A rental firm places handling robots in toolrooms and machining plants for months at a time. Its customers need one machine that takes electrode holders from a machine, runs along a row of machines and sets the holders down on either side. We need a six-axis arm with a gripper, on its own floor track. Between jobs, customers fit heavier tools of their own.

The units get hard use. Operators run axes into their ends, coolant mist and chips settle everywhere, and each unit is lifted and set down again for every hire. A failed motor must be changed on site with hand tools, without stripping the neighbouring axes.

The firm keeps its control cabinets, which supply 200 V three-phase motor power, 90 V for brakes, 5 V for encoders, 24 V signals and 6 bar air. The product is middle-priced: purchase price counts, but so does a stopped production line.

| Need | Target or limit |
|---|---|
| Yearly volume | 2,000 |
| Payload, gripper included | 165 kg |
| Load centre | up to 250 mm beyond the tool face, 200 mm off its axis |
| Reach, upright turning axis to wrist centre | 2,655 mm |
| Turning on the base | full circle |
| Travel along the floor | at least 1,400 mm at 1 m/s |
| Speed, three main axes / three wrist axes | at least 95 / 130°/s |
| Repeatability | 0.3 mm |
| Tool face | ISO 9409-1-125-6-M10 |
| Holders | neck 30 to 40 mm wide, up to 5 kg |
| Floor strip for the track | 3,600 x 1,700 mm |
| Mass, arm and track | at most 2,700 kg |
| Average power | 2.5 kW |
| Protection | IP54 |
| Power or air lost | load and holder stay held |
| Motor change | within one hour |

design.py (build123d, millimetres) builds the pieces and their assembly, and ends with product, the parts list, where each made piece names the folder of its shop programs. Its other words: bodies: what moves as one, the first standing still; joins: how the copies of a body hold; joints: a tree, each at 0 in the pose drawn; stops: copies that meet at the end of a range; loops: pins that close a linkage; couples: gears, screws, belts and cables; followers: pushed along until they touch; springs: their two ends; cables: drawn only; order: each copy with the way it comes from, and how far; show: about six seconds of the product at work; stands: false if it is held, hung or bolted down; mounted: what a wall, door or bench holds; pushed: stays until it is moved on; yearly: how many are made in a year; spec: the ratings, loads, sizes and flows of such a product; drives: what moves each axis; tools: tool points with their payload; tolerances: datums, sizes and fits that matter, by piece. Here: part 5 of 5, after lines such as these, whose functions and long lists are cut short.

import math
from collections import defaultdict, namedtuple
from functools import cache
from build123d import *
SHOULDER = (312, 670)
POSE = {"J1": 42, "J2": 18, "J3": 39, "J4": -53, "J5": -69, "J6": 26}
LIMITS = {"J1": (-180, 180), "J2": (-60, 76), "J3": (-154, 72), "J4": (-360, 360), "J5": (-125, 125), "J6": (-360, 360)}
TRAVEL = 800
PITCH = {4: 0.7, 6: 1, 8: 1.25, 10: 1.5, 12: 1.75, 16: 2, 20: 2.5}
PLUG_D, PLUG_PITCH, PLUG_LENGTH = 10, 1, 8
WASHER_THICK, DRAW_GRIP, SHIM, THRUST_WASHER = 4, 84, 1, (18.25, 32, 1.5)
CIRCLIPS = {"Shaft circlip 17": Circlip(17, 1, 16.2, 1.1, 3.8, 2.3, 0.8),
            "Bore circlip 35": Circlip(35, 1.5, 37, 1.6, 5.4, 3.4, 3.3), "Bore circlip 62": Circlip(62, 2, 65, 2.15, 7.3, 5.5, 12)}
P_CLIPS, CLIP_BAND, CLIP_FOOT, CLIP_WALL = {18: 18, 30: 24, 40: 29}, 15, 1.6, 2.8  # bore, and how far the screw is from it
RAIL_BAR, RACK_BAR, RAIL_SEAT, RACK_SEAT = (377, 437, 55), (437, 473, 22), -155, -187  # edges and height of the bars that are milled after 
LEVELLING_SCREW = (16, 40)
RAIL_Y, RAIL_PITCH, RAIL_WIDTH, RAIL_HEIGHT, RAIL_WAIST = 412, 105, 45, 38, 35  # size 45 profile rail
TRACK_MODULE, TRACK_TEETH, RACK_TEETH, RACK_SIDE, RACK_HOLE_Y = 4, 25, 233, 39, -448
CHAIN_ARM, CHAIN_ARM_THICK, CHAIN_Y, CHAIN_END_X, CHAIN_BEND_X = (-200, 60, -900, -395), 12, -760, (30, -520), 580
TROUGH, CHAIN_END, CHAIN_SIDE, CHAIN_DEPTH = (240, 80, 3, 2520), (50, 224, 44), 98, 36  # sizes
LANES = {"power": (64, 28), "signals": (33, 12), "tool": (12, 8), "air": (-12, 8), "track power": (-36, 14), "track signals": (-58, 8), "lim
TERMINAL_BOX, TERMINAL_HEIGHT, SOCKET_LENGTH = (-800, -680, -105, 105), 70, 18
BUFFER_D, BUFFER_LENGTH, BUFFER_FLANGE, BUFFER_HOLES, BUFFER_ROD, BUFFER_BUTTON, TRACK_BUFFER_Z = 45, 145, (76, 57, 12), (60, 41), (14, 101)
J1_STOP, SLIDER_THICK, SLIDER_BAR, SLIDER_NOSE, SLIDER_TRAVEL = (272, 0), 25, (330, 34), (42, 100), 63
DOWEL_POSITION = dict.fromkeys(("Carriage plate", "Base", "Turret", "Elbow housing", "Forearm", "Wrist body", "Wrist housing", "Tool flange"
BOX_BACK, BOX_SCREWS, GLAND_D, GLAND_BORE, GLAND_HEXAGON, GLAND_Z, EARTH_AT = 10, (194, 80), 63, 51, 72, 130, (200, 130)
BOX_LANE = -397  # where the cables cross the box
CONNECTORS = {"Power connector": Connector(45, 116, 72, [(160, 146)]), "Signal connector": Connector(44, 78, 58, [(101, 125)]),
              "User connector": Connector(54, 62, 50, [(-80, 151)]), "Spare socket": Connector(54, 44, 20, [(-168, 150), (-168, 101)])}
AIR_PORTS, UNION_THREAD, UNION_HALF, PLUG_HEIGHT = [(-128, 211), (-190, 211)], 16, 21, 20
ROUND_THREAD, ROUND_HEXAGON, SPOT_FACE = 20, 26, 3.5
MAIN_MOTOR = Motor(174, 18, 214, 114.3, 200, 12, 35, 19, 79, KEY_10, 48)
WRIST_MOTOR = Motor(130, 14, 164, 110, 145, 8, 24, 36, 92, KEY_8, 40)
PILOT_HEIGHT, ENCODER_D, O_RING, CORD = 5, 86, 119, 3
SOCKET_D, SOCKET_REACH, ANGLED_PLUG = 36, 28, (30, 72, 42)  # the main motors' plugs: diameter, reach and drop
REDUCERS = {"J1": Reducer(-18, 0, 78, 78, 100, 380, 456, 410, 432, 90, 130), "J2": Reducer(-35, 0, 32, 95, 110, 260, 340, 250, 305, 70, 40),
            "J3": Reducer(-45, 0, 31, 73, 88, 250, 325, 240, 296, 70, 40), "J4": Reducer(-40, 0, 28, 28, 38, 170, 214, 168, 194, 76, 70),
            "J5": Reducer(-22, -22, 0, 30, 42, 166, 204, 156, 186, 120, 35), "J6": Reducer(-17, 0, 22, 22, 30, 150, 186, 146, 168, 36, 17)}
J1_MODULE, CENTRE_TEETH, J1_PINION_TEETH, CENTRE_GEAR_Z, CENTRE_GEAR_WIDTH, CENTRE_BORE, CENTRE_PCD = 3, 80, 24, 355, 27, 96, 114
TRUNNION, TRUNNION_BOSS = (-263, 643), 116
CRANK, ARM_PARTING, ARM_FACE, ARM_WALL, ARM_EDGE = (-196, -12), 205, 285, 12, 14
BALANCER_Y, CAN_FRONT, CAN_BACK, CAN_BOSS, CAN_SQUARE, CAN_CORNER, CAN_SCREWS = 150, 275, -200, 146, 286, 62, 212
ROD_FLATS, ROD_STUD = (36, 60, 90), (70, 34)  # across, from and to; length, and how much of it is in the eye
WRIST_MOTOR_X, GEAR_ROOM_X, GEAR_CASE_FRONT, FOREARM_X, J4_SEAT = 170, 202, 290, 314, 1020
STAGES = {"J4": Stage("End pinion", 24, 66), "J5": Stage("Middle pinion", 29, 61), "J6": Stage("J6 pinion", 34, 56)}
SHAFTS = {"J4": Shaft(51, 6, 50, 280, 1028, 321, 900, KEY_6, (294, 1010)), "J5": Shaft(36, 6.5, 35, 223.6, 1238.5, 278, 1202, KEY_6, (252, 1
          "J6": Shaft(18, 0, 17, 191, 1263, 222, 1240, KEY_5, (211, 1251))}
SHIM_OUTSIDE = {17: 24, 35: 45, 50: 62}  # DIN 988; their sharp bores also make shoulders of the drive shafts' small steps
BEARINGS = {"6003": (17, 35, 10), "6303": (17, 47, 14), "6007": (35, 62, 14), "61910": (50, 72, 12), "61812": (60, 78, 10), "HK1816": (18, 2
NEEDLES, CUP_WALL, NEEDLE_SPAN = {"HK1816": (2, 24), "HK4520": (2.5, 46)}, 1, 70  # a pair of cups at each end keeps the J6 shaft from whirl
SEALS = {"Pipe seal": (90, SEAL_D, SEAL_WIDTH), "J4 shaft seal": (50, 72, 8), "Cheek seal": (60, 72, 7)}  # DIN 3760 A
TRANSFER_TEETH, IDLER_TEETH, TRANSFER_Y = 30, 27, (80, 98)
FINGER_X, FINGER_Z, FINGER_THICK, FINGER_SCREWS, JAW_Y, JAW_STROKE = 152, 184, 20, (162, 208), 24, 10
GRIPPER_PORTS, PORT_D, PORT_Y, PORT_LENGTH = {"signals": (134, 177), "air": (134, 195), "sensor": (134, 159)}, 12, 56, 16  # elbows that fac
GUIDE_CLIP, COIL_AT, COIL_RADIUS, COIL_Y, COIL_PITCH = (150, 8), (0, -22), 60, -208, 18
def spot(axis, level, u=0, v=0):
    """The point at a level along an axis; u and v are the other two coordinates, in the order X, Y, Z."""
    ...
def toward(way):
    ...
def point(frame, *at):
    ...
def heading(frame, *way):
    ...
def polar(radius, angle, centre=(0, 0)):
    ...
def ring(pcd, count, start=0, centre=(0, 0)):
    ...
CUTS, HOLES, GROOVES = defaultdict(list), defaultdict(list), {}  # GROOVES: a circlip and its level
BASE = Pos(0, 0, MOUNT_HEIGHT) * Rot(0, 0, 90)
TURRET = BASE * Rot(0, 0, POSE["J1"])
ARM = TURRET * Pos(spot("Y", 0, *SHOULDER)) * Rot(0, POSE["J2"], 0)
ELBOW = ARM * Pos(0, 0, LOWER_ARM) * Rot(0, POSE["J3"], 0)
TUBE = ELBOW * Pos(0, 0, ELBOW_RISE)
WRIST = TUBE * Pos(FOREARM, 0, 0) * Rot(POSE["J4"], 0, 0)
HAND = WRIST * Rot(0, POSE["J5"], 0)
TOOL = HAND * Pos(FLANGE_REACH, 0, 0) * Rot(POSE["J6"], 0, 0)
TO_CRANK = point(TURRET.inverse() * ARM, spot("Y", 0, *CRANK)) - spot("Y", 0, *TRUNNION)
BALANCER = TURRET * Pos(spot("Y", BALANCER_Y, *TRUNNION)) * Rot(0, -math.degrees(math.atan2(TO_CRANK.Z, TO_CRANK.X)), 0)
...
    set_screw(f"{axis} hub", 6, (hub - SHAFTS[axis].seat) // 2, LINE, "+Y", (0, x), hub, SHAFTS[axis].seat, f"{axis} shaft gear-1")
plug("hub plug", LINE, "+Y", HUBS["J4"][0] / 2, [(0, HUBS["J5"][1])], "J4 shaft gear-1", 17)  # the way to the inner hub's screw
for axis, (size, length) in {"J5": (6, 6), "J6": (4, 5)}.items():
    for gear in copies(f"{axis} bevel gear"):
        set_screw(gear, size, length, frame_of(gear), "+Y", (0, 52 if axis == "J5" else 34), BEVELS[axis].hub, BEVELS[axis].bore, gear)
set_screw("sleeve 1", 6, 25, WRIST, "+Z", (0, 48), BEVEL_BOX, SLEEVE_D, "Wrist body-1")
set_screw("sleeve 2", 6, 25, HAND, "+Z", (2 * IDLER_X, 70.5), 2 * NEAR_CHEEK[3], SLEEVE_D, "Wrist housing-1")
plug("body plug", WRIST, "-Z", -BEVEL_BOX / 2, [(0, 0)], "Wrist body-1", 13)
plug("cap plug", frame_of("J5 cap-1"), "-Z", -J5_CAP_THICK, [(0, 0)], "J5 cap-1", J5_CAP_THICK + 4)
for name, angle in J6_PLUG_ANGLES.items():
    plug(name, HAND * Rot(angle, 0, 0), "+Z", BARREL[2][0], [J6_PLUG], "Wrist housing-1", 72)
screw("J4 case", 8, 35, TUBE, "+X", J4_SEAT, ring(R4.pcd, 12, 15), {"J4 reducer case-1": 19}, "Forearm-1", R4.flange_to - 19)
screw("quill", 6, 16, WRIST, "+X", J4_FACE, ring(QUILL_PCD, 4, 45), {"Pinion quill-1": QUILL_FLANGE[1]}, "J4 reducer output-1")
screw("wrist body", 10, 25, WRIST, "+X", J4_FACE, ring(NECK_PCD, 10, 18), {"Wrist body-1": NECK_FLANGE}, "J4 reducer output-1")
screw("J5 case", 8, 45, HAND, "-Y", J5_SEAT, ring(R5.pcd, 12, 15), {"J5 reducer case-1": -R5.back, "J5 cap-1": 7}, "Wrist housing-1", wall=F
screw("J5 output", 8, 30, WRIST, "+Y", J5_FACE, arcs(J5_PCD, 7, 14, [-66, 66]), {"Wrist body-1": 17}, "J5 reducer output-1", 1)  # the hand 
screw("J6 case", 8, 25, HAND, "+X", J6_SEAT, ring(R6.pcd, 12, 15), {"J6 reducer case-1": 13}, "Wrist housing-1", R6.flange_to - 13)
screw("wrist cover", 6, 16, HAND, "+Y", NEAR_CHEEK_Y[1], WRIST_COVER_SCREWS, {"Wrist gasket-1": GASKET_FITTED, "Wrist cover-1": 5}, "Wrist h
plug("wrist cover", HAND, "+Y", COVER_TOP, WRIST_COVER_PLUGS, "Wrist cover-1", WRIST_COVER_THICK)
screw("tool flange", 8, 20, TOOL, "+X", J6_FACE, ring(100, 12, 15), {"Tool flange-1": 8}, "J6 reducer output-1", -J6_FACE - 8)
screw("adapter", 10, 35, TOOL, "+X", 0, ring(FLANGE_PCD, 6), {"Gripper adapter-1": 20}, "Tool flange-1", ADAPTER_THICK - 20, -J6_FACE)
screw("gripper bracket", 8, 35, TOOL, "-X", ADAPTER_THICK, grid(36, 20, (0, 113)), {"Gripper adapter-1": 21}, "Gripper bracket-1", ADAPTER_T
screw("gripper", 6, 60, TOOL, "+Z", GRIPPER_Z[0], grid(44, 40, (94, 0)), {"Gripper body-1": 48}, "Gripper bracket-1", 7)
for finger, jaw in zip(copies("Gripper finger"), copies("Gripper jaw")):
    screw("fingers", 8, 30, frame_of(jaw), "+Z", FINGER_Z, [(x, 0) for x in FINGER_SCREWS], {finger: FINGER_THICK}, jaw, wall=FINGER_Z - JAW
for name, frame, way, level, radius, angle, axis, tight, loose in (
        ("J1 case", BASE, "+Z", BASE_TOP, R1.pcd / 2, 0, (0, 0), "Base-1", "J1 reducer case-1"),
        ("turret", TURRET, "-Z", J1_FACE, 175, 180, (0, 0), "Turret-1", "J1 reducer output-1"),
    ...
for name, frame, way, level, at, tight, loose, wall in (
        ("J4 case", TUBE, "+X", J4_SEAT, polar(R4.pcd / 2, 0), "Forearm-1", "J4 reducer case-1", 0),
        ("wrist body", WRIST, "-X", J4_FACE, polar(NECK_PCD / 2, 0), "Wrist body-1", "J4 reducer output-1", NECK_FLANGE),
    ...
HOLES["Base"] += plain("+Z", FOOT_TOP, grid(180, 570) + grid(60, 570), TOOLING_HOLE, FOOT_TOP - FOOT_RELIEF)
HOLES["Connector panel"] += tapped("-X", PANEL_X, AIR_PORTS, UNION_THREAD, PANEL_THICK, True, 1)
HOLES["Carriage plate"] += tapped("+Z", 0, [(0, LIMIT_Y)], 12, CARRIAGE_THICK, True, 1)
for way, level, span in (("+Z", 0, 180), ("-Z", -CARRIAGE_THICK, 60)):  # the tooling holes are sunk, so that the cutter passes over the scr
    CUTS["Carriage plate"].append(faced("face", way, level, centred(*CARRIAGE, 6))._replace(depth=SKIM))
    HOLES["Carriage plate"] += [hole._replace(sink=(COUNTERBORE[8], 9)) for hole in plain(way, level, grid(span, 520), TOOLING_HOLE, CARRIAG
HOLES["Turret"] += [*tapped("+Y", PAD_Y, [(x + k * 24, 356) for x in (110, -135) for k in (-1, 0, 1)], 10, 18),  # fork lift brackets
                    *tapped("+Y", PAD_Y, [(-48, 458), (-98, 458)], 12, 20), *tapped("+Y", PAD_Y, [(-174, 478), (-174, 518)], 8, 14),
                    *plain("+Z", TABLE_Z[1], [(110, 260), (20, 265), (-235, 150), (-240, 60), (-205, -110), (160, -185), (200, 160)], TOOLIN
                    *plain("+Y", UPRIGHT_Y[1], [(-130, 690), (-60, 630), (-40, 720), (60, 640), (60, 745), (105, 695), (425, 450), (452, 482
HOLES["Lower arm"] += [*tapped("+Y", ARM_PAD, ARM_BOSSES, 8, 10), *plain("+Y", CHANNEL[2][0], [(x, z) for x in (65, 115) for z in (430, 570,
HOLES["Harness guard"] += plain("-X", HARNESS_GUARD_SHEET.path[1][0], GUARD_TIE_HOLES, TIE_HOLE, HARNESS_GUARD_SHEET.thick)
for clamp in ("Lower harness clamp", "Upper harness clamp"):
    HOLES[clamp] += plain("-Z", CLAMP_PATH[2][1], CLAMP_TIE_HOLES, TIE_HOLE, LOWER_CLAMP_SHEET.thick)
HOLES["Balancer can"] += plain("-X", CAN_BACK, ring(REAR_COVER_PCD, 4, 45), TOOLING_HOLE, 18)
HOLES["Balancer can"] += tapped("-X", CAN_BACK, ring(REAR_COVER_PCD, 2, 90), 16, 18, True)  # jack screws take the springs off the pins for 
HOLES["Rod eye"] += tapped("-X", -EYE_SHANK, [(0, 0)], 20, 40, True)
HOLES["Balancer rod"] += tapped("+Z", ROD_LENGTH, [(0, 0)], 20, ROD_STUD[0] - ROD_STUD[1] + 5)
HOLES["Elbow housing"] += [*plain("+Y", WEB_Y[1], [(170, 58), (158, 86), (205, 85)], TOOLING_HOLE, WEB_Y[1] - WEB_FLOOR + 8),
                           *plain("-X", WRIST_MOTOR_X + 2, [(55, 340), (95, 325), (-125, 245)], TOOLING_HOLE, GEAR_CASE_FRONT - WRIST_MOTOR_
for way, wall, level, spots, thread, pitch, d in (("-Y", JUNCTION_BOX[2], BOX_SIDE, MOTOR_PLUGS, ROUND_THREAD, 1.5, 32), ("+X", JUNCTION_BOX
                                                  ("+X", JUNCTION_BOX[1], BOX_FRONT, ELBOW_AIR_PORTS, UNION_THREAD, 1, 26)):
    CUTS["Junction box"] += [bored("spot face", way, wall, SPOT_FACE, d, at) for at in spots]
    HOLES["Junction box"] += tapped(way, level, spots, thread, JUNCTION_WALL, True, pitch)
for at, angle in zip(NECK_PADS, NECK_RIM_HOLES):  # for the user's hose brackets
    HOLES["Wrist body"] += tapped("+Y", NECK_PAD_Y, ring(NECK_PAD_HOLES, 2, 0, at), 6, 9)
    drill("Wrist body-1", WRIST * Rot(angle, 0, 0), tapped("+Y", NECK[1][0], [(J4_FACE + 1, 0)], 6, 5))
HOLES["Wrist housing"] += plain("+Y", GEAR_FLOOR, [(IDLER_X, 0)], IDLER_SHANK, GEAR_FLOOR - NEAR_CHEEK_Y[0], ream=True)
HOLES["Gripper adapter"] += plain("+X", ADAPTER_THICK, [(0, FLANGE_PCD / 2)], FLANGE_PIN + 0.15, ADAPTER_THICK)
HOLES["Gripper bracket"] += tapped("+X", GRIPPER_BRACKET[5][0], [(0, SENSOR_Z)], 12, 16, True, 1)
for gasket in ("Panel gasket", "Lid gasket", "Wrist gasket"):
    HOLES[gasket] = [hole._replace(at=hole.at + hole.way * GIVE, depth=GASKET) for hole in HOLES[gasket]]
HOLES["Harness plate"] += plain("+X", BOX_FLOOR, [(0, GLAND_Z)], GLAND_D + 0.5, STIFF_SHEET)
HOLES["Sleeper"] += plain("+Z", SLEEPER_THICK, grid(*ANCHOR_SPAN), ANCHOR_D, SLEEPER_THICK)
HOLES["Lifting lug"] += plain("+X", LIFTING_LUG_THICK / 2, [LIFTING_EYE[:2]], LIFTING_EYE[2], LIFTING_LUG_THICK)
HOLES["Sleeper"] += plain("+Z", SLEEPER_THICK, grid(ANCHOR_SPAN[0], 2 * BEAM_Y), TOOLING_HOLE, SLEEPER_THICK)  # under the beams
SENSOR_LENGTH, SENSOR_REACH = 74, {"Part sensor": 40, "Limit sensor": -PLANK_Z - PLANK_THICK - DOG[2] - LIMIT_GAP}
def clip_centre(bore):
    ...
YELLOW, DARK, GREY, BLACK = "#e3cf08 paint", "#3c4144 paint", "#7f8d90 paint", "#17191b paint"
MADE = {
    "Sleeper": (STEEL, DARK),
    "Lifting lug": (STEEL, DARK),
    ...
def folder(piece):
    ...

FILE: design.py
def threads(piece):
    return [{"male": False, "d": h.d, "pitch": h.pitch, "from": list(h.at), "to": list(h.at - h.way * h.thread)} for h in HOLES[piece] if h.pitch]


def male(d, pitch, start, end):
    return [{"male": True, "d": d, "pitch": pitch, "from": [0, 0, start], "to": [0, 0, end]}]


def unit(name, material, **parts):
    """The pieces of a bought unit, each with its finish and grams."""
    return {piece: {"bought": name, "material": material, "finish": finish, "grams": grams, "threads": threads(piece)} for piece, (finish, grams) in parts.items()}


RATIOS = {"J1": 54, "J2": 210, "J3": 210, "J4": 57, "J5": 57, "J6": 57, "track": 10}
REDUCER_DATA = {"J1": ("hollow ", 4900, (42000, 48000, 4500)), "J2": ("", 5000, (22000, 33000, 1400)), "J3": ("", 4400, (20500, 29000, 1400)),
                "J4": ("hollow ", 1000, (5000, 6000, 700)), "J5": ("", 1000, (4200, 6000, 600)), "J6": ("", 600, (3300, 3400, 100))}
pieces = {piece: {"folder": folder(piece), "material": material, "finish": finish, "threads": threads(piece)} for piece, (material, finish) in MADE.items()}
for axis, (kind, rated, grams) in REDUCER_DATA.items():
    pieces |= unit(f"{kind}cycloidal reducer {REDUCERS[axis].flange} mm, {RATIOS[axis]}:1, {rated} N m, with angular contact main bearings and lip seal", "alloy steel",
                   **{f"{axis} reducer {part}": (finish, g) for part, finish, g in zip(("case", "output", "input"), (YELLOW if axis == "J5" else BLACK, "blackened steel", "ground steel"), grams)})
for size, name, grams in (("Main", "5.5 kW 30 N m 4000 rpm, flange 174, with 35 N m brake", (17500, 7000, 3500, 700)), ("Wrist", "2.5 kW 12 N m 4000 rpm, flange 130, with 12 N m brake", (6800, 2700, 1500, 500))):
    pieces |= unit(f"AC servo motor 200 V {name} and absolute encoder", "steel",
                   **{f"{size} motor {part}": (finish, g) for part, finish, g in zip(("stator", "rotor", "brake", "encoder"), (BLACK, "ground steel", "zinc steel", "#c8202c plastic"), grams)})
for size, (bore, outside, width) in BEARINGS.items():
    grams = {"HK4520": (25.2, 30.8), "HK1816": (8, 10)}.get(size, [round(0.0021 * (outside ** 2 - bore ** 2) * width)] * 2)
    name = f"drawn cup needle bearing {size}" + "-2RS" * (size == "HK1816") if size in NEEDLES else f"sealed ball bearing {size}-2RS C3"
    pieces |= unit(f"{name}, {bore} x {outside} x {width}", "bearing steel", **{f"Bearing {size} {part}": ("ground steel", g) for part, g in zip(("inner", "outer"), grams)})
pieces |= unit("profile rail and roller carriage 45, high and long, rail 2936 long, 116 kN, 231 kN static, 6.3 kN m in roll", "bearing steel", **{"Profile rail": ("ground steel", 30500), "Rail block": ("blackened steel", 4400)})
pieces |= unit("planetary gearbox 160, 10:1, 700 N m, long neck with flange output", "steel", **{"Track gearbox case": ("#9c9884 paint", 15000), "Track gearbox output": ("ground steel", 7500), "Track gearbox input": ("ground steel", 2000)})
pieces |= unit("parallel gripper air cylinder, bore 50, 6 bar, spring-locked, with 24 V valve and jaw switches", "aluminium", **{"Gripper body": ("#4a5358 paint", 1300), "Gripper jaw": ("#a8323e paint", 200)})
for piece, name, material, finish, grams in (
        ("Rack", "ground rack, module 4, 39 x 39 x 2928", "steel C45", "blackened steel", 30500),
        ("J5 bevel gear", "mitre gear 1:1, module 3, 26 teeth, hardened, bore 35 H7 with keyway and tapped hub", "alloy steel", "ground steel", 420),
        ("J6 bevel gear", "mitre gear 1:1, module 2.5, 20 teeth, hardened, bore 17 H7 with keyway and tapped hub", "alloy steel", "ground steel", 146),
        ("Stop buffer", "hydraulic shock absorber 45 mm with front flange, stroke 74, 1130 N m a stroke", "steel", "blackened steel", 1900),
        ("Stop sleeve", "polyurethane tube 56 x 44 x 80, 90 Shore A", "rubber", "black rubber", 85),
        ("Short stop sleeve", "polyurethane tube 56 x 44 x 44, 90 Shore A", "rubber", "black rubber", 47),
        ("Chain trough", "guide trough for a drag chain, 240 x 80 x 2520", "aluminium", BLACK, 8000),
        ("Chain end", "drag chain end bracket with cable clamps", "aluminium", BLACK, 900),
        ("Harness gland", "split cable gland M63x1.5 with a clamping insert for eleven cables, IP54", "PC", "black plastic", 70),
        ("Gland nut", "split lock nut M63x1.5", "PC", "black plastic", 13),
        ("Toothed washer", "toothed lock washer DIN 6798 A 6.4", "spring steel", "zinc steel", 0.35),
        ("Earth lug", "crimp ring terminal M6, yellow, 4-6 mm2, for the protective earth", "copper", "zinc steel", 2),
        ("Thrust washer", "steel-backed PTFE thrust washer 18 x 32 x 1.5", "steel", "bronze", 6),
        *[(f"Shim {bore}", f"shim ring {bore} x {outside} x {SHIM}, steel, DIN 988", "steel", "bright steel", round(0.006 * (outside ** 2 - bore ** 2), 1)) for bore, outside in SHIM_OUTSIDE.items()],
        *[(f"P-clip {bore}", f"cushioned steel cable clamp with a long foot, for a bundle of {bore} mm, M6", "steel", "black rubber", 10 + 0.4 * bore) for bore in P_CLIPS],
        *[(piece, f"{'shaft circlip DIN 471' if c.groove < c.d else 'bore circlip DIN 472'} {c.d} x {c.thick}, groove {c.groove} x {c.slot}", "spring steel", "blackened spring steel", c.grams) for piece, c in CIRCLIPS.items()],
        ("Power connector", "heavy rectangular connector, 500 V, 18 contacts of 40 A (70 A peak), 12 of 10 A and earth, keyed, with hood", "aluminium", "#9aa2a2 paint", 520),
        ("Signal connector", "heavy rectangular connector, 42 pins, keyed, with hood", "aluminium", "#9aa2a2 paint", 300),
        ("User connector", "rectangular connector, 24 pins, keyed, with hood", "aluminium", "#9aa2a2 paint", 220),
        ("Round connector", "circular signal connector M20x1.5, 19 pins, 60 V 4 A, keyed, with O-ring and its plug", "brass", "black plastic", 60),
        ("Terminal box", "terminal box with sockets for the drag chain's cables and air", "aluminium", DARK, 1600),
        ("Spare socket", "rectangular panel socket, 12 pins", "aluminium", "#9aa2a2 paint", 80),
        ("Battery box", "encoder backup battery box 6 V with lid and four D cells", "ABS", "#24282b plastic", 700),
        ("Air fitting", "push-in bulkhead union M16x1 for 8 mm tube, with O-ring", "brass", "brass", 35),
        *[(piece, "rotary shaft seal {} x {} x {}, type A, nbr".format(*size), "rubber", "black rubber", grams) for (piece, size), grams in zip(SEALS.items(), (70, 30, 16))],
        ("Grease plug", "taper screw plug DIN906 M10x1, precoated with thread sealant", "steel", "blackened steel", 4),
        ("Rod stud", "stud DIN976 B M20x70, class 12.9, precoated with thread lock", "alloy steel", "blackened steel", 150),
        ("Cable post", "aluminium spacer 18 x 6.6 x 15", "aluminium", "aluminium", 9),
        # oversize as sold, since sockets run up to 0.2 mm wide, and drawn close to the nominal size
        ("Socket plug 14", "soft steel plug 14.3 x 8, to be driven into a 14 mm hexagon socket", "steel", "bright steel", 10),
        ("Socket plug 17", "soft steel plug 17.3 x 10, to be driven into a 17 mm hexagon socket", "steel", "bright steel", 18),
        ("Key 5", "parallel key DIN6885 B 5 x 5 x 20, steel C45", "steel C45", "bright steel", 4),
        ("Key 6", "parallel key DIN6885 B 6 x 6 x 18, steel C45", "steel C45", "bright steel", 5),
        *[(piece, "inductive proximity sensor M12x1, 24 V, range 4 mm", "brass", "chrome", 45) for piece in SENSOR_REACH]):
    pieces |= unit(name, material, **{piece: (finish, grams)})
pieces["Air fitting"]["threads"] = male(UNION_THREAD, 1, 0, -UNION_HALF)
pieces["Grease plug"]["threads"] = male(PLUG_D, PLUG_PITCH, 0, -PLUG_LENGTH)
pieces["Rod stud"]["threads"] = male(20, PITCH[20], 0, -ROD_STUD[0])
pieces["Round connector"]["threads"] = male(ROUND_THREAD, 1.5, 0, -12)
pieces["Harness gland"]["threads"] = male(GLAND_D, 1.5, 0, -14)
pieces["Gland nut"]["threads"] = [thread | {"male": False} for thread in male(GLAND_D, 1.5, 0, 8)]
for piece, reach in SENSOR_REACH.items():
    pieces[piece]["threads"] = male(12, 1, 0, -reach)
pieces |= {piece: {"bought": piece.replace("O-ring", "ORING")} for piece in COPIES if piece.startswith("O-ring")}
pieces |= {"Flange dowel": {"bought": "ISO2338 10x24"}}
for piece, grams in (("Diamond pin 8x16", 5), ("Diamond pin 10x20", 9), ("Diamond pin 20x40", 80), ("Locating pin 20x40", 98)):
    pieces |= unit(f"{piece.lower()}, hardened and ground, shank n6, head g6", "tool steel O1", **{piece: ("bright steel", grams)})
pieces["Levelling screw"] = {"bought": "ISO4026 M{}x{}".format(*LEVELLING_SCREW), "finish": "blackened steel"}
for kind, standard in (("Screw", "ISO4762"), ("Set screw", "ISO4026")):
    pieces |= {piece: {"bought": piece.replace(kind, standard).removesuffix(" with thread lock"), "finish": "blackened steel"} for piece in COPIES if piece.startswith(kind)}

bodies = defaultdict(list)
for copy in copies(*COPIES):
    bodies[body_of(copy)].append(copy)


def joint(name, on_body, moves, frame, way="Z", kind="hinge", **more):
    limits = {"range": [end - POSE[name] for end in LIMITS[name]]} if name in LIMITS else {}
    return {"name": name, "type": kind, "on": on_body, "moves": moves, "at": list(frame.position), "axis": list(heading(frame, toward(way))), **limits, **more}


def spindle(body, on_body, frame):
    return joint(body, on_body, body, frame)

ROD_STROKE = [(point(Pos(spot("Y", 0, *SHOULDER)) * Rot(0, angle, 0), spot("Y", 0, *CRANK)) - spot("Y", 0, *TRUNNION)).length - TO_CRANK.length for angle in (*LIMITS["J2"], 0)]
joints = [
    joint("track", "bed", "carriage", BASE * Pos(0, RAIL_Y, RAIL_SEAT + RAIL_HEIGHT / 2), "X", "slide", range=[-TRAVEL, TRAVEL]),
    joint("J1", "carriage", "turret", frame_of("J1 reducer case-1")),
    joint("stop slider", "carriage", "stop slider", SLIDER * Pos(0, 0, -SLIDER_BAR[1] / 2), "Y", "slide", range=[-SLIDER_TRAVEL, SLIDER_TRAVEL]),
    joint("J2", "turret", "lower arm", J2_PLACE),
    joint("J3", "lower arm", "forearm", J3_PLACE),
    joint("J4", "forearm", "wrist", frame_of("J4 reducer case-1")),
    joint("J5", "wrist", "hand", frame_of("J5 reducer case-1")),
    joint("J6", "hand", "tool", frame_of("J6 reducer case-1")),
    joint("left jaw", "tool", "left jaw", TOOL * Pos(140, JAW_Y, 172), "+Y", "slide", range=[0, JAW_STROKE]),
    joint("right jaw", "tool", "right jaw", TOOL * Pos(140, -JAW_Y, 172), "-Y", "slide", range=[0, JAW_STROKE]),
    joint("balancer", "turret", "balancer", BALANCER, "Y"),
    joint("rod", "balancer", "rod", BALANCER * Pos(CAN_FRONT, 0, 0), "X", "slide", range=[math.floor(min(ROD_STROKE)), math.ceil(max(ROD_STROKE))]),
    spindle("track pinion", "carriage", GEARBOX),
    spindle("centre gear", "turret", frame_of("Centre gear-1")),
    *[spindle(f"{axis} rotor", body_of(UNITS[f"{axis} motor"][0]), frame_of(UNITS[f"{axis} motor"][0])) for axis in RATIOS],
    spindle("J4 shaft", "forearm", LINE * Pos(0, 0, FOREARM_X)),
    spindle("J5 shaft", "wrist", LINE * Pos(0, 0, SHAFTS["J5"].front)),
    spindle("J6 shaft", "wrist", LINE * Pos(0, 0, SHAFTS["J6"].front)),
    spindle("J5 input", "wrist", J5_INPUT),
    spindle("first cross shaft", "hand", FIRST_CROSS),
    spindle("idler", "hand", IDLER),
    spindle("second cross shaft", "hand", SECOND_CROSS),
    spindle("J6 input", "hand", J6_INPUT),
]


def couple(follows, drive, ratio, first, second, **more):
    return {"follows": follows, "drive": drive, "ratio": ratio, "between": [first, second], **more}


def reduction(follows, axis, sense, turning="output"):
    return couple(follows, axis, sense * RATIOS[axis], f"{axis} reducer input-1", f"{axis} reducer {turning}-1", unit=True)


# The wrist is a differential: the J5 motor also turns with J4, and the J6 motor with J4 and J5.
couples = [
    couple("track pinion", "track", 360 / (RACK_PITCH * TRACK_TEETH), "Track pinion-1", "Rack-1"),
    couple("track rotor", "track pinion", RATIOS["track"], "Track gearbox input-1", "Track gearbox output-1", unit=True),
    reduction("centre gear", "J1", -1),
    couple("J1 rotor", "centre gear", -CENTRE_TEETH / J1_PINION_TEETH, "J1 pinion-1", "Centre gear-1"),
    reduction("J2 rotor", "J2", -1), reduction("J3 rotor", "J3", 1), reduction("J4 shaft", "J4", 1), reduction("J5 input", "J5", 1, "case"), reduction("J6 input", "J6", 1),
    couple("J5 shaft", "J5 input", 1, "J5 bevel gear-1", "J5 bevel gear-2"),
    couple("second cross shaft", "J6 input", -1, "J6 bevel gear-2", "J6 bevel gear-4"),
    couple("idler", "second cross shaft", -TRANSFER_TEETH / IDLER_TEETH, "Idler gear-1", "Transfer gear-2"),
    couple("first cross shaft", "idler", -IDLER_TEETH / TRANSFER_TEETH, "Transfer gear-1", "Idler gear-1"),
    couple("J6 shaft", "first cross shaft", 1, "J6 bevel gear-3", "J6 bevel gear-1"),
    *[couple(f"{axis} rotor", f"{axis} shaft", stage.wheel / stage.teeth, *UNITS[f"{axis} pinion"], f"{axis} shaft gear-1") for axis, stage in STAGES.items()],
]


def drive(axis, rated, peak, speed, **more):
    return {"joint": axis, "by": UNITS[f"{axis} motor"][:2], "rated": rated, "peak": peak, "speed": speed, "brake": True, **more}


# Rated: the motor's torque times the ratio, less a fifth for the gears' losses, or the reducer's rating where that is lower.
# Of the 9200 N m that weight and payload ask of J2, the balancer leaves 4150 at most to the drive; 4650 with the load's centre 300 mm out.
# The jaws have no brake: the gripper's spring keeps them shut if the air fails
drives = [drive("track", 4800, 12000, 1200), drive("J1", 4300, 10800, 110), drive("J2", 5000, 12500, 110), drive("J3", 4400, 11000, 110),
          drive("J4", 1000, 2500, 150), drive("J5", 1000, 2500, 150, **{"with": "J4"}), drive("J6", 600, 1500, 220, **{"with": "J5"}),
          *[{"joint": body_of(jaw), "by": ["Gripper body-1", jaw], "rated": 550, "peak": 580, "speed": 50, "brake": True} for jaw in copies("Gripper jaw")]]


def along(body, frame, *points):
    return [(body, point(frame, *p)) for p in points]


def socket(copy, at, way, lead=35):
    """The last stretch of a cable, straight into a socket that faces that way."""
    return along(body_of(copy), frame_of(copy), Vector(at) + toward(way) * lead, at)


def power_socket(axis):
    if axis in SHAFTS:
        return socket(UNITS[f"{axis} motor"][0], (WRIST_MOTOR.side / 2 + SOCKET_REACH, 0, WRIST_MOTOR.length - 30), "+X", 10)
    _, reach, drop = ANGLED_PLUG
    return socket(UNITS[f"{axis} motor"][0], (MAIN_MOTOR.side / 2 + reach, 0, MAIN_MOTOR.length - 30 - drop), "-Z", 10)


def signal_socket(axis):
    motor = WRIST_MOTOR if axis in SHAFTS else MAIN_MOTOR
    return socket(UNITS[f"{axis} motor"][3], (ENCODER_D / 2 + 16, 0, motor.length + 26), "+X")


def box_plug(name, inside=False):
    return socket(BOX_PLUGS[name], (0, 0, -12), "-Z", 12) if inside else socket(BOX_PLUGS[name], (0, 0, PLUG_HEIGHT), "+Z", 20)


def union(number, way):
    return socket(f"Air fitting-{number}", toward(way) * 6, way, 25)


def gripper_port(name):
    x, z = GRIPPER_PORTS[name]
    return socket("Gripper body-1", (x - PORT_LENGTH, PORT_Y, z), "-X", 14)


def through_clip(copy, way=1):
    x, z = clip_centre(int(copy.split()[1].partition("-")[0]))
    return along(body_of(copy), frame_of(copy), (x, -14 * way, z), (x, 14 * way, z))


def behind(connector, z=0):
    return socket(f"{connector} connector-1", (20, 0, z), "+X", 20)[::-1]


def hood(connector):
    return socket(f"{connector} connector-1", (-CONNECTORS[f"{connector} connector"].depth - 18, 0, 0), "-X", 15)[::-1]


def chain_loop(y):
    """The drag chain's bight, from its moving end to its fixed one."""
    top, bottom, y = CHAIN_ARM_THICK + CHAIN_END[2] / 2, TROUGH_FLOOR + CHAIN_END[2] / 2, CHAIN_Y + y
    bend = [polar((top - bottom) / 2, angle, (CHAIN_BEND_X, (top + bottom) / 2)) for angle in (90, 45, 0, -45, -90)]
    moving = [(CHAIN_END_X[0] + CHAIN_END[0] / 2, top), (CHAIN_BEND_X - 40, top), *bend, (CHAIN_BEND_X - 40, bottom)]
    return along("carriage", BASE, *[(x, y, z) for x, z in moving]) + along("bed", BASE, (CHAIN_END_X[1] + CHAIN_END[0] / 2, y, bottom))


def feeder(lane, route, finish="black rubber"):
    """A line that goes on over the chain's arm, through the chain and both its clamps, to the terminal box."""
    (y, d), z = LANES[lane], CHAIN_END[2] / 2
    across = along("carriage", BASE, *[(x, v, CHAIN_ARM_THICK + z) for x, v in (
        (-175 + 0.6 * y, -440 + 0.6 * y), (-140 + 0.7 * y, -540), (-140 + 0.7 * y, -630 + 0.4 * y), (-100 + 0.45 * y, CHAIN_Y + 32 + 0.85 * y), (-15, CHAIN_Y + y), (0, CHAIN_Y + y))])
    return cable(d, route + across + chain_loop(y) + socket("Terminal box-1", (TERMINAL_BOX[1] + SOCKET_LENGTH, y, z), "+X"), finish)


def riser(name, connector, pin):
    """From the back of a connector round the battery box to the gland, and up the J1 pipe."""
    d, in_pipe, _ = STRANDS[name]
    start, pipe = behind(connector, pin)[:1], beside(RISER, *polar(*in_pipe), (0, 0, -1))
    first, last = (Vector(BOX_LANE, *list(point(BASE.inverse(), route[0][1]))[1:]) for route in (start, pipe))
    ahead, across = Vector(3 * d, 0, 0), (last - first).normalized() * 3 * d
    turns = [polar(1, angle) for angle in (0, 30, 60, 90)]
    return start + along("carriage", BASE, *[first + across * (1 - c) - ahead * (1 - s) for c, s in turns], *[last - across * (1 - s) + ahead * (1 - c) for c, s in turns]) + pipe


def branch(name, connector, pin):
    """A cable of J1 or J2: up the pipe with the trunk, through the upright's window and its clip."""
    return riser(name, connector, pin) + beside(along("turret", TURRET, (20, -25, 495), (78, -66, 530)) + through_clip("P-clip 30-1", -1), *polar(*STRANDS[name][2]), (0, 0, 1))


def strand(name, more=()):
    """A cable of the trunk, from the J1 pipe to the elbow."""
    return beside([*TRUNK, *more], *polar(*STRANDS[name][2]), (0, 0, -1))[len(RISER):]


def power_line(axis, pin, *last):
    """Three phases, earth and the brake's pair, unbroken from the power connector to the motor."""
    if axis in ("J1", "J2"):
        route = branch(axis, "Power", pin) + along("turret", TURRET, *last)
    else:
        route = riser(axis, "Power", pin) + strand(axis, OVER_BOX) + along("forearm", ELBOW, *last)
    return cable(STRANDS[axis][0], route + power_socket(axis))


def tangents(route):
    legs = [(b - a).normalized() for (_, a), (_, b) in zip(route, route[1:])]
    return [(a + b).normalized() for a, b in zip(legs[:1] + legs, legs + legs[-1:])]


def beside(route, across, over, first):
    """A strand of a bundle, so far off its middle line."""
    side, strand = Vector(first), []
    for (body, at), way in zip(route, tangents(route)):
        side = (side - way * side.dot(way)).normalized()
        strand.append((body, at + side * across + way.cross(side) * over))
    return strand


def cable(d, route, finish="black rubber"):
    return {"d": d, "finish": finish, "through": [[body, list(at), list(way)] for (body, at), way in zip(route, tangents(route))]}


# Each cable's diameter, and its radius and angle in the bundle: in the J1 pipe, and beyond it
STRANDS = {"J1": (14, (18, 0), (7.2, 0)), "J2": (14, (18, 52), (7.2, 180)), "J3": (14, (18, 104), (12.5, 0)), "J4": (12, (18.5, 156), (13, 62)), "J5": (12, (18.5, 207), (13, 120)),
           "J6": (12, (18.5, 258), (13, 240)), "signals": (12, (18.5, 309), (13, 298)), "J1 signals": (8, (6, 0), (9.5, 90)), "J2 signals": (8, (6, 90), (9.5, 270)),
           "tool": (7, (6, 180), (0, 0)), "air": (8, (6, 270), (13, 180))}
RISER = along("carriage", BASE, *[(x, 0, GLAND_Z) for x in (-340, -310, -200)], (-90, 0, 126), (-22, 0, 160), (0, 0, 225)) + along("turret", TURRET, (0, 0, 420))
# The trunk lies low on the table and passes outside both corners of the balancer's flange, which dips as J2 leans back
OVER_TURRET = [*along("turret", TURRET, (-60, -6, 443), (-126, 31, 435), (-205, 45, 432), (-262, 95, 408), (-245, 160, 412)), *through_clip("P-clip 40-1", -1),
               *along("turret", TURRET, (-95, 245, 404), (-35, 270, 401)), *through_clip("P-clip 40-3"), *along("turret", TURRET, (88, 276, 428), (122, 282, 474))]
UP_THE_ARM = [*along("turret", TURRET, (175, 304, 492), (285, 312, 498), (352, 315, 572)),
              *along("lower arm", ARM, (66, 315, 10), (46, 316, 110), (54, 315, 190), (80, 311, 290), (88, 304, 345), (91, 270, 430), (90, 264, 490), (90, 264, 690), (90, 286, 775), (88, 307, 845), (84, 315, 912), (100, 322, 990))]
ELBOW_LOOP = along("forearm", ELBOW, (160, 330, 90), (240, 332, 198), (332, 326, 282), (390, 294, 342), (392, 230, 362), (338, 194, 330), (296, 190, 255), (296, 188, 195))
TRUNK = RISER + OVER_TURRET + UP_THE_ARM + ELBOW_LOOP + along("forearm", ELBOW, (325, 145, 105), (385, 40, 60), (395, -70, 45))
OVER_BOX = along("forearm", ELBOW, (365, -150, 85), (305, -190, 116)) + through_clip("P-clip 40-2")
# Above and below the neck, where the hand folds down at the ends of J5, both turns lie in the corner behind the flange
NECK_TURNS = [(-186, 98), (-187, 86), (-193, 84), (-193, 80), (-193, 76), (-192, 70), (-181, 66), (-161, 65), (-146, 65), (-161, 65), (-178, 65), (-169, 66)]  # level and radius
NECK_COILS = along("wrist", WRIST, *[(x, *polar(radius, 45 * k)) for k, (x, radius) in enumerate(NECK_TURNS)])
SPARE_COIL = along("hand", HAND, *[spot("Y", COIL_Y + COIL_PITCH * k / 8, *polar(COIL_RADIUS, 170 + 45 * k, COIL_AT)) for k in range(20)])
TOOL_LINE = (along("forearm", ELBOW, (390, -148, 2), (448, -70, 15), (428, 45, 65), (385, 108, 100), (378, 145, 150), (412, 142, 194), (480, 116, 204)) + through_clip("P-clip 18-1") + through_clip("P-clip 18-2")
             + along("forearm", TUBE, (860, 120, -30), (900, 145, -120), (925, 165, -220), (948, 172, -320), (978, 152, -362), (1018, 112, -356), (1050, 76, -300), (1076, 50, -195))
             + NECK_COILS + through_clip("P-clip 18-3", -1) + along("wrist", WRIST, (-118, -88, -42), (-108, -142, -62)) + along("hand", HAND, (-72, -192, 48))
             + SPARE_COIL + along("hand", HAND, (92, -160, -20)) + through_clip("P-clip 30-2") + along("hand", HAND, (182, -140, 66), (212, -116, 112)) + through_clip("P-clip 18-4", -1))
BOX_PLUGS = dict(zip(("J3 signals", "J6 signals", "J5 signals", "J4 signals", "signals", "tool in", "tool out"), copies("Round connector")))
SLEEVE, AIR, EARTH = "#9b9fa2 rubber", "#1c58c8 plastic", "#7fb52a plastic"

# Supply, all from the controller's cabinet through the bed's terminal box and the drag chain. The cabinet has the breaker and the
# fuses of each rail, and its amplifiers trip on overload. The stop buttons, gate switches and the track's limit sensor open its
# two contactors, which cuts the amplifiers and the brake supply, so that the brakes fall in.
#   200 V three-phase, six-axis amplifier: 28 A rated and 70 A peak to each of J1 to J3 in cores of 4 mm2, 14 and 35 A to each of J4 to J6
#     in 2.5 mm2; one feeder of 31 cores to the power connector, and from there a cable of its own to each motor
#   200 V three-phase, extra amplifier: 70 A peak to the track motor
#   protective earth: a core in each power cable, and a lead of its own from the power connector to the base
#   90 V DC, brake outputs: 0.5 A a brake, two cores in each motor's power cable
#   5 V DC, encoder inputs: 0.3 A an encoder, and 6 V from the battery box; signal connector and each motor's encoder cable
#   24 V DC, 1 A: gripper valve (output), jaw switches and part sensor (inputs) by the user connector and tool cable; limit sensor (input)
#   air, 6 bar: blue line, bulkhead unions at base and elbow, then beside the tool cable in its conduit to the gripper
# The two spare sockets and the left air port are not wired.
cables = [
    # panel to the terminal box: power, signals, tool signals, air
    feeder("power", hood("Power") + along("carriage", BASE, (-640, 140, 112), (-655, 85, 62), (-625, 0, 42), (-570, -120, 50), (-500, -265, 62), (-400, -345, 62), (-260, -352, 48))),
    feeder("signals", hood("Signal") + along("carriage", BASE, (-598, 88, 104), (-600, 48, 68), (-560, -40, 38), (-530, -160, 45), (-470, -290, 88), (-400, -368, 85), (-260, -374, 48))),
    feeder("tool", hood("User") + along("carriage", BASE, (-586, -92, 125), (-584, -160, 52), (-520, -290, 48), (-410, -378, 50), (-260, -388, 44)), "#5c6264 rubber"),
    feeder("air", union(2, "+Z")[::-1] + along("carriage", BASE, (-545, -198, 165), (-545, -235, 95), (-500, -320, 62), (-410, -392, 64), (-260, -400, 48)), AIR),
    # track motor and limit sensor
    feeder("track power", power_socket("track")[::-1] + along("carriage", BASE, (-416, -370, 315), (-400, -400, 230), (-345, -412, 100), (-260, -418, 48))),
    feeder("track signals", signal_socket("track")[::-1] + along("carriage", BASE, (-412, -385, 485), (-392, -360, 440), (-388, -360, 350), (-385, -405, 240), (-325, -420, 120), (-262, -436, 50))),
    feeder("limit", socket("Limit sensor-1", (0, 0, SENSOR_LENGTH - SENSOR_REACH["Limit sensor"]), "+Z", 15)[::-1] + along("carriage", BASE, (-50, -360, 72), (-190, -380, 72), (-245, -440, 62))),
    *[cable(CHAIN_DEPTH, chain_loop(side * CHAIN_SIDE), "black plastic") for side in (-1, 1)],
    # in the connector box: backup cells, earth
    cable(4, socket("Battery box-1", (68, 0, 20), "+X", 15)[::-1] + along("carriage", BASE, (-378, 55, 180)) + behind("Signal", 22)[::-1]),
    cable(5, behind("Power", 42) + socket("Earth lug-1", (24, 0, 3.4), "+X", 20), EARTH),
    # J1 and J2 motors: power with brake, encoder
    power_line("J1", 35, (205, -100, 522), (240, -125, 485), (222, -146, 448), (178, -155, 458), (160, -156, 510)),
    cable(8, branch("J1 signals", "Signal", 10) + along("turret", TURRET, (185, -100, 565), (172, -112, 630), (140, -140, 668)) + signal_socket("J1")),
    power_line("J2", -35, (235, -92, 515), (298, -130, 511)),
    cable(8, branch("J2 signals", "Signal", -18) + along("turret", TURRET, (180, -105, 520), (180, -180, 485), (215, -255, 480), (298, -312, 510)) + signal_socket("J2")),
    # the trunk: power with brake to each of J3 to J6, over the elbow's junction box; encoders, tool signals and air into it; and the grey sleeve
    power_line("J3", 21, (160, -215, 110), (112, -212, 50), (112, -150, -55), (92, -70, -125), (28, -62, -156)),
    power_line("J4", 7, (170, -198, 165), (150, -175, 295), (125, -90, 392), (70, 30, 405)),
    power_line("J5", -7, (160, -215, 150), (90, -245, 255)),
    power_line("J6", -21, (165, -215, 120), (110, -255, 138), (58, -245, 160)),
    cable(12, riser("signals", "Signal", -4) + strand("signals") + along("forearm", ELBOW, (365, -142, 52)) + box_plug("signals")),
    cable(7, riser("tool", "User", 0) + strand("tool") + box_plug("tool in")),
    cable(8, union(2, "-Z")[::-1] + along("carriage", BASE, (-412, -165, 202), (-396, -50, 146), (-378, -14, 132)) + beside(RISER, *polar(*STRANDS["air"][1]), (0, 0, -1))
          + strand("air") + union(3, "+Z")),
    *[cable(46, beside(UP_THE_ARM + ELBOW_LOOP, across, 0, (0, 0, 1)), SLEEVE) for across in (-9, 9)],
    cable(3, along("lower arm", ARM, *[(90 + 1.3 * x, 289 + y, 785 - 0.3 * y) for x, y in ring(51, 12, -90) + [(0, -25.5)]]), "white plastic"),  # a tie round the sleeve
    # in the junction box
    *[cable(3, box_plug("signals", True)[::-1] + box_plug(f"{axis} signals", True)) for axis in ("J3", *SHAFTS)],
    cable(4, box_plug("tool in", True)[::-1] + box_plug("tool out", True)),
    cable(8, union(3, "-Z")[::-1] + along("forearm", ELBOW, (216, -118, -19), (206, -136, -20), (216, -154, -19)) + union(4, "-Z")),
    # junction box to the encoders of J3 to J6
    cable(8, box_plug("J3 signals")[::-1] + along("forearm", ELBOW, (200, -318, -50), (105, -295, -120), (30, -240, -128)) + signal_socket("J3")),
    cable(8, box_plug("J6 signals")[::-1] + along("forearm", ELBOW, (205, -305, 15), (120, -305, 75), (20, -250, 150)) + signal_socket("J6")),
    cable(8, box_plug("J5 signals")[::-1] + along("forearm", ELBOW, (175, -322, 95), (45, -240, 255)) + signal_socket("J5")),
    cable(8, box_plug("J4 signals")[::-1] + along("forearm", ELBOW, (250, -322, 90), (160, -205, 290), (100, -90, 388), (15, 35, 388)) + signal_socket("J4")),
    # tool cable and air in one conduit. The loop and the two loose turns before the neck's clip give the 500 mm that J4 winds on.
    # Behind the J5 cap it is pre-coiled, and pays out 900 mm through the wide clip on the hand; J6 winds on 720 mm at most
    cable(17, TOOL_LINE),
    cable(6, box_plug("tool out")[::-1] + beside(TOOL_LINE[::-1], -4.2, 0, (0, 0, 1))[::-1] + along("tool", TOOL, (55, 52, 168)) + gripper_port("signals")),
    cable(8, union(4, "+Z")[::-1] + beside(TOOL_LINE[::-1], 3.2, 0, (0, 0, 1))[::-1] + along("tool", TOOL, (54, 54, 186)) + gripper_port("air")),
    # the part sensor's lead, to the gripper's own socket
    cable(4, socket("Part sensor-1", (0, 0, -SENSOR_REACH["Part sensor"]), "-Z", 8)[::-1] + along("tool", TOOL, (72, 18, 86), (70, 48, 102), (76, 56, 140)) + gripper_port("sensor")),
]

def put(what, frame=None, way="+Z", travel=150):
    what = UNITS.get(what, [what]) if isinstance(what, str) else what
    return {"put": what} if frame is None else {"put": what, "from": list(heading(frame, toward(way))), "travel": travel}

def fasten(name, more=20):
    return put(SCREWS[name], frame_of(SCREWS[name][0]), "+Z", LENGTHS[name] + more)


def fasten_from_sides(name, frame, way):
    """Screws under an overhang are brought in sideways, half of them from either side."""
    stage, out = fasten(name, 4), heading(frame, toward(way))
    return [{"put": [copy for copy in stage["put"] if side * out.dot(frame_of(copy).position - frame.position) > 0],
             "path": [list(Vector(stage["from"]) * stage["travel"]), list(out * side * 250)]} for side in (-1, 1)]


def group(name, *stages):
    return {"group": name, "steps": list(stages)}


def fit_buffers():
    return [stage for buffer in copies("Stop buffer") for stage in (put(buffer, frame_of(buffer)), fasten(buffer, BUFFER_LENGTH))]


def fit_dowel(name):
    return put(f"{name} dowel", frame_of(UNITS[f"{name} dowel"][0]), travel=30)


def fit_stop(k):
    return [*[put(part, frame_of(f"Stop pin-{k}"), travel=100) for part in (f"Stop pin-{k}", f"Stop sleeve-{k}", f"Stop pin-{k} washer")], fasten(f"Stop pin-{k}")]


def fit_short_stop(k):
    frame = frame_of(f"Short stop pin-{k}")
    return [group(f"short stop {k}", put(f"Short stop pin-{k}"), put(f"Short stop sleeve-{k}", frame, "-Z", 120)), put(f"@short stop {k}", frame, travel=70)]


def fit_key(key, frame):
    """It comes along the shaft from the frame's -Z, and drops into its slot."""
    return {"put": UNITS[key], "path": [list(heading(frame_of(UNITS[key][0]), 4, 0, 0)), list(heading(frame, 0, 0, -40))]}


def fit_bevel(gear, key):
    return [put(f"{gear} shim", frame_of(gear), "-Z", 40), fit_key(key, frame_of(gear)), put(gear, frame_of(gear), "-Z", 50), fasten(gear)]


def sealed(axis, *more):
    """A reducer with the O-rings in its grooves."""
    rings = [name for name in (f"{axis} case ring", f"{axis} output ring", *more) if name in UNITS]
    return [put(UNITS[f"{axis} reducer"][:2 if axis in ("J2", "J3") else 3]), *[put(name, frame_of(UNITS[name][0]), "-Z") for name in rings]]


def fit_clips(*clips):
    return [stage for clip in clips for stage in (put(clip, frame_of(clip), travel=30), fasten(clip))]


def fit_motor(axis, pinion=None, washer=None):
    frame = frame_of(UNITS[f"{axis} motor"][0])
    gear = [put(pinion, frame, "-Z", 80), put(washer, frame, "-Z", 20), fasten(f"{axis} pinion")] if pinion else []
    gear += [put(f"{axis} reducer input-1", frame, "-Z", 80), fasten(f"{axis} draw bolt")] if axis in ("J2", "J3") else []
    return [group(f"{axis} drive", put(f"{axis} motor"), put(f"{axis} O-ring", frame, "-Z", 100), *gear), put(f"@{axis} drive", frame, travel=300), fasten(f"{axis} motor")]


def cartridge(k, frame):
    return group(f"cartridge {k}", put(f"Bearing sleeve-{k}"), put(f"lower cross bearing {k}", frame, "-Z", 30), put(f"Cross shaft-{k}", frame, "+Z", 80),
                 put(f"upper cross bearing {k}", frame, "+Z", 50), *fit_bevel(f"J6 bevel gear-{k}", f"lower cross key {k}"),
                 put(f"upper cross key {k}", frame, "+X", 40))


def fit_transfer_gear(k):
    return [put(f"Transfer gear-{k}", HAND, "+Y", 40), put(f"cross clip {k}", HAND, "+Y", 20)]


order = [
    # the track
    put("Rack beam-1"), put(copies("Sleeper"), BASE, "+Y", 1200), put("Bed beam-1", BASE), put(copies("Bed tie"), BASE, travel=300), put(copies("Lifting lug"), BASE),
    put(copies("Rail bar"), BASE), put("Rack bar-1", BASE), put(copies("Levelling screw"), BASE, travel=50), put("Rack-1", BASE), fasten("rack"),
    put(copies("Profile rail"), BASE), fasten("rails"), *[put([f"Rail block-{k}", f"Rail block-{7 - k}"], BASE, "+X", 2000) for k in (1, 2, 3)],
    put("Bed end plate-1", BASE, "+X"), fasten("end plate 1"), put("Bed end plate-2", BASE, "-X"), fasten("end plate 2"), *fit_buffers(),
    put(copies("Block saddle"), BASE), fasten("saddles"),
    group("right cover", put("Track cover-4"), put(copies("Limit dog"), BASE), fasten("dogs")), put("@right cover", BASE), put(copies("Track cover")[:3], BASE), fasten("track covers"),
    put("Carriage plate-1", BASE), fasten("carriage"), put("Limit sensor-1", BASE),
    group("trough", put("Chain trough-1"), put(["Chain end-2", "Terminal box-1"], BASE), fasten("fixed end")), put("@trough", BASE), fasten("trough"),
    group("chain arm", put("Chain arm-1"), put("Chain end-1", BASE), fasten("moving end")), put("@chain arm", BASE), fasten("chain arm"),
    group("track gear", put("Drive plate-1"), put("gearbox", BASE, travel=250), fasten("gearbox"), put("Track pinion-1", BASE, "-Z", 60), fasten("track pinion")),
    put("@track gear", BASE, "-Y", 400), fasten("drive plate"), put("Pinion guard-1", BASE, "-X", 30), fasten("pinion guard"), *fit_motor("track"),
    # base and turret
    fit_dowel("base"), fit_dowel("foot"), put("Base-1", BASE), fasten("base"), put("Stop slider-1", BASE), put("Slider keeper-1", BASE), fasten("slider keeper"),
    group("J1 gear", *sealed("J1"), put("Cable pipe-1", BASE, "-Z", 220), put("Centre gear-1", BASE), fasten("centre gear")), fit_dowel("J1 case"), put("@J1 gear", BASE), fasten("J1 case"),
    group("turret", put("Turret-1"), fit_dowel("turret"), fit_dowel("J2 case"), put("Pipe seal-1", TURRET, "-Z", 100), *fit_stop(1), *fit_short_stop(1)),
    put("@turret", TURRET), fasten("turret"), fasten("J1 plugs"), fasten("J2 plug"),
    put("Cable post-3", TURRET, travel=30), *fit_clips("P-clip 30-1", "P-clip 40-1", "P-clip 40-3"), *fit_motor("J1", "J1 pinion-1", "J1 washer"),
    # shoulder and elbow
    group("J2 gear", *sealed("J2")), put("@J2 gear", TURRET, "+Y"), fasten("J2 case"), *fit_motor("J2"),
    group("arm", put("Lower arm-1"), fit_dowel("shoulder"), fit_dowel("elbow"), *fit_short_stop(2)),
    {"put": ["@arm"], "path": [list(heading(TURRET, 0, 80, 0)), list(heading(TURRET, 400, 0, 400))]}, fasten("shoulder"),
    group("J3 gear", *sealed("J3")),
    group("elbow", put("Elbow housing-1"), fasten("J3 plug"), fasten("gear case inlet"), fasten("gear case outlet"),
          fit_dowel("J3 case"), fit_dowel("forearm"), *fit_stop(2), put("@J3 gear", ELBOW, "+Y"), fasten("J3 case"), *fit_motor("J3")),
    put("@elbow", ELBOW, "-Y"), fasten("elbow"), fasten("arm plugs"),
    # the wrist, on the bench
    cartridge(1, FIRST_CROSS), cartridge(2, SECOND_CROSS),
    group("J5 gear", *sealed("J5", "cap ring"), *fit_bevel("J5 bevel gear-2", "J5 input key")), group("J6 gear", *sealed("J6"), *fit_bevel("J6 bevel gear-4", "J6 input key")),
    group("idler", put("Idler gear-1"), put("idler bearing", HAND, "+Y", 30), put("idler bore clip", HAND, "+Y", 20)),
    group("body", put("Wrist body-1"), fit_dowel("J5 output"), fit_dowel("wrist body")),
    group("flange", put("Tool flange-1"), fit_dowel("tool flange"), put("Flange dowel-1", TOOL, "+X", 30)),
    group("wrist", put("Wrist housing-1"), fit_dowel("J5 case"), fit_dowel("J6 case"), put("@body", HAND, "-X", 250), put("@J5 gear", HAND, "-Y"), put("J5 cap-1", HAND, "-Y", 30), fasten("J5 case"),
          *fasten_from_sides("J5 output", HAND, "Z"), put("@J6 gear", HAND, "+X", 80), fasten("J6 case"), put("@cartridge 1", HAND, "+Y"), fasten("sleeve 1"),
          put("Cheek seal-1", HAND, "+Y", 60), put("cheek bearing", HAND, "+Y", 60), put("@cartridge 2", HAND, "+Y"), fasten("sleeve 2"), *fit_transfer_gear(1), *fit_transfer_gear(2),
          put("Idler pin-1", HAND, "+Y", 60), put("@idler", HAND, "+Y", 40), put("idler clip", HAND, "+Y", 20), put("Wrist gasket-1", HAND, "+Y", 30), put("Wrist cover-1", HAND, "+Y", 30), fasten("wrist cover"),
          *map(fasten, ("body plug", "cap plug", "J6 inlet", "J6 outlet")), put("@flange", TOOL, "+X", 30), fasten("tool flange")),
    # the forearm with its three shafts
    group("outer shaft", put("J4 shaft-1"), put("J4 rear ring", LINE, "-Z", 60), put("J4 shaft bearing", LINE, "-Z", 60)),
    group("middle shaft", put("J5 shaft-1"), *[put(f"{depth}{end} needles", LINE, way, 100) for end, way in (("rear", "-Z"), ("front", "+Z")) for depth in ("inner ", "")],
          put("J5 front ring", LINE, "+Z", 60), put("quill bearing", LINE, "+Z", 60)),
    group("inner shaft", put("J6 shaft-1"), put("Thrust washer-2", LINE, "+Z", 40), *fit_bevel("J6 bevel gear-3", "J6 front key")), group("J4 unit", *sealed("J4")),
    group("J4 wheel", put("J4 shaft gear-1"), put("J5 shaft bearing", LINE, "-Z", 30)),
    group("forearm", put("Forearm-1"), put("@outer shaft", LINE, "-Z", 850), put("keepers", LINE, "-Z", 50), fasten("keepers"),
          put("J4 rear key", LINE, "+X", 30), put("@J4 wheel", LINE, "-Z", 80), fasten("J4 hub"), put("J4 shaft seal-1", LINE), fit_key("J4 front key", APEX),
          fit_dowel("J4 case"), put("@J4 unit", LINE), fasten("J4 case"), put("Pinion quill-1", LINE), fasten("quill"),
          put("@middle shaft", LINE, "+Z", 1100), put("quill clip", LINE, "+Z", 40), *fit_bevel("J5 bevel gear-1", "J5 front key"),
          put("J5 rear ring", LINE, "-Z", 70), fit_key("J5 rear key", LINE), put("J5 shaft gear-1", LINE, "-Z", 70), fasten("J5 hub"), fasten("hub plug"),
          put("@inner shaft", LINE, "+Z", 1150), put("Thrust washer-1", LINE, "-Z", 50), put("J6 rear key", LINE, "+X", 80), put("J6 shaft gear-1", LINE, "-Z", 50), fasten("J6 hub")),
    put("forearm ring", LINE, travel=20), put("@forearm", LINE), *fasten_from_sides("forearm", TUBE, "Z"), fasten("bell inlet"), fasten("bell vent"), put("@wrist", LINE, travel=230), *fasten_from_sides("wrist body", WRIST, "Z"),
    *[stage for axis in SHAFTS for stage in fit_motor(axis, f"{axis} pinion", f"{axis} washer")],
    # the balancer is closed in a press
    group("rod", put("Rod eye-1"), put("right eye bearing", EYE, "+Y", 60), put("left eye bearing", EYE, "+Y", 40), put("Rod stud-1", EYE, "-X", 60), put("Balancer rod-1", EYE, "-X", 60)),
    group("spring pack", put("Balancer front plate-1"), put("Rod guide-1", EYE, "+X"), fasten("guide"), fasten("guide plug"), put("@rod", EYE, "+X", 520),
          *[put(spring, EYE, "-X", 520) for spring in copies(*SPRINGS)[::-1]], put("Moving plate-1", EYE, "-X", 80), fasten("rod"), put("Socket plug 17-1", EYE, "-X", 30)),
    group("balancer", put("Balancer can-1"), put("left trunnion bearing", EYE, "+Y", 40), put("right trunnion bearing", EYE, "-Y", 40), put("@spring pack", EYE, "+X", 500),
          fasten("front plate"), put(copies("Socket plug 14"), EYE, "+X", 30), put("Balancer rear cover-1", EYE, "-X", 30), fasten("rear cover")),
    {"put": ["@balancer"], "path": [list(heading(EYE, -110, 0, 0)), list(heading(EYE, 0, 0, 400))]},
    *[stage for pin in copies("Trunnion pin", "Crank pin") for stage in (put(pin, frame_of(pin), "-Z"), fasten(pin))],
    # harness fittings and gripper
    group("harness plate", put("Harness plate-1"), put("Harness gland-1", BASE, "-X", 30), put("Gland nut-1", BASE, "+X", 30)),
    put("Connector box-1", BASE, "-X"), put("@harness plate", BASE, "-X", 200), fasten("connector box"),
    put("Earth lug-1", BASE, "-X", 200), put("Toothed washer-1", BASE, "-X", 200), fasten("earth"),
    put("Panel gasket-1", BASE, "-X"), put("Connector panel-1", BASE, "-X"), fasten("panel"),
    put(copies(*CONNECTORS, "Battery box") + copies("Air fitting")[:2], BASE, "-X"), fasten("connectors"),
    put("Cable plate-1", TURRET, "-X", 30), fasten("cable plate"), put("Harness guard-1", TURRET, "+Y"), fasten("harness guard"),
    put(copies("Arm cover", "Lower harness clamp", "Upper harness clamp"), ARM, "+Y"), fasten("arm fittings"),
    put("Elbow harness bracket-1", ELBOW, "+Z"), fasten("elbow bracket"), put("Junction box-1", ELBOW, "-Z", 60), fasten("junction box"),
    put(copies("Round connector")[:4], ELBOW, "-Y", 40), put(copies("Round connector")[4:] + copies("Air fitting")[2:], ELBOW, "+X", 40), *fit_clips("P-clip 40-2"),
    put("Lid gasket-1", ELBOW, "-Z", 30), put("Junction box lid-1", ELBOW, "-Z", 30), fasten("junction lid"),
    put(copies("Cable post")[:2], TUBE, "+Y", 30), put("Cable post-4", HAND, "-Y", 30), *fit_clips("P-clip 18-1", "P-clip 18-2", "P-clip 18-3", "P-clip 30-2"),
    group("gripper", put("Gripper adapter-1"), put("Gripper bracket-1", TOOL, "+X"), fasten("gripper bracket"), put(copies("Gripper body", "Gripper jaw"), TOOL), fasten("gripper"),
          put(copies("Gripper finger"), TOOL), fasten("fingers"), put("Part sensor-1", TOOL, "+X")),
    put("@gripper", TOOL, "+X"), fasten("adapter"), put("Cable post-5", TOOL, travel=30), *fit_clips("P-clip 18-4"),
]

product = {
    "name": "Six-axis industrial robot arm, 165 kg, on a floor track",
    "yearly": 2000,
    "pieces": pieces, "bodies": bodies, "joins": JOINS, "joints": joints, "couples": couples, "drives": drives, "cables": cables, "order": order,
    "loops": [{"between": ["rod", "lower arm"], "at": list(EYE.position), "axis": list(heading(EYE, 0, 1, 0))}],
    "followers": [{"joint": "stop slider", "between": ["Stop slider-1", "Stop sleeve-1"], "pushed": True}],
    "stops": [{"joint": "stop slider", "at": side * SLIDER_TRAVEL, "between": ["Stop slider-1", "Slider keeper-1"]} for side in (-1, 1)],
    "springs": [{"copy": f"{name}-1", "from": ["balancer", list(point(EYE, front, 0, 0))], "to": ["rod", list(point(EYE, rear, 0, 0))]} for name, (_, rear, front) in SPRINGS.items()],
    "tools": [{"on": "Tool flange-1", "at": list(TOOL.position), "payload_kg": 165}],
    "stands": False, "mounted": copies("Sleeper"),
    "tolerances": {piece: {"features": [{"at": list(hole.at - 2 * hole.way), "d": hole.d, "size": "H7", "position": band} for hole in HOLES[piece] if hole.ream]}
                   for piece, band in DOWEL_POSITION.items()},
    "show": [{"move": {"J2": 22, "J3": -40, "J4": -14, "J5": 9, "left jaw": JAW_STROKE, "right jaw": JAW_STROKE}, "seconds": 1.2},
             {"move": {"left jaw": 0, "right jaw": 0}, "seconds": 0.4},
             {"move": {"J2": -30, "J3": -5, "J4": 53, "J5": 47, "J6": -26}, "seconds": 1.2},
             {"move": {"track": 600, "J1": -132}, "seconds": 1.8},
             {"move": {"J2": 20, "J3": -62, "J5": 54, "J6": 154}, "seconds": 1.2},
             {"move": {"left jaw": JAW_STROKE, "right jaw": JAW_STROKE}, "seconds": 0.4},
             {"move": {name: 0 for name in (*RATIOS, "left jaw", "right jaw")}, "seconds": 2}],
    "spec": {"grams": 2203000, "volts": 200, "watts": 2500, "ip": 54, "mates": [["Tool flange-1", "PCD 125"]], "loads": [{"on": "Tool flange-1", "newtons": 1620}]},
}
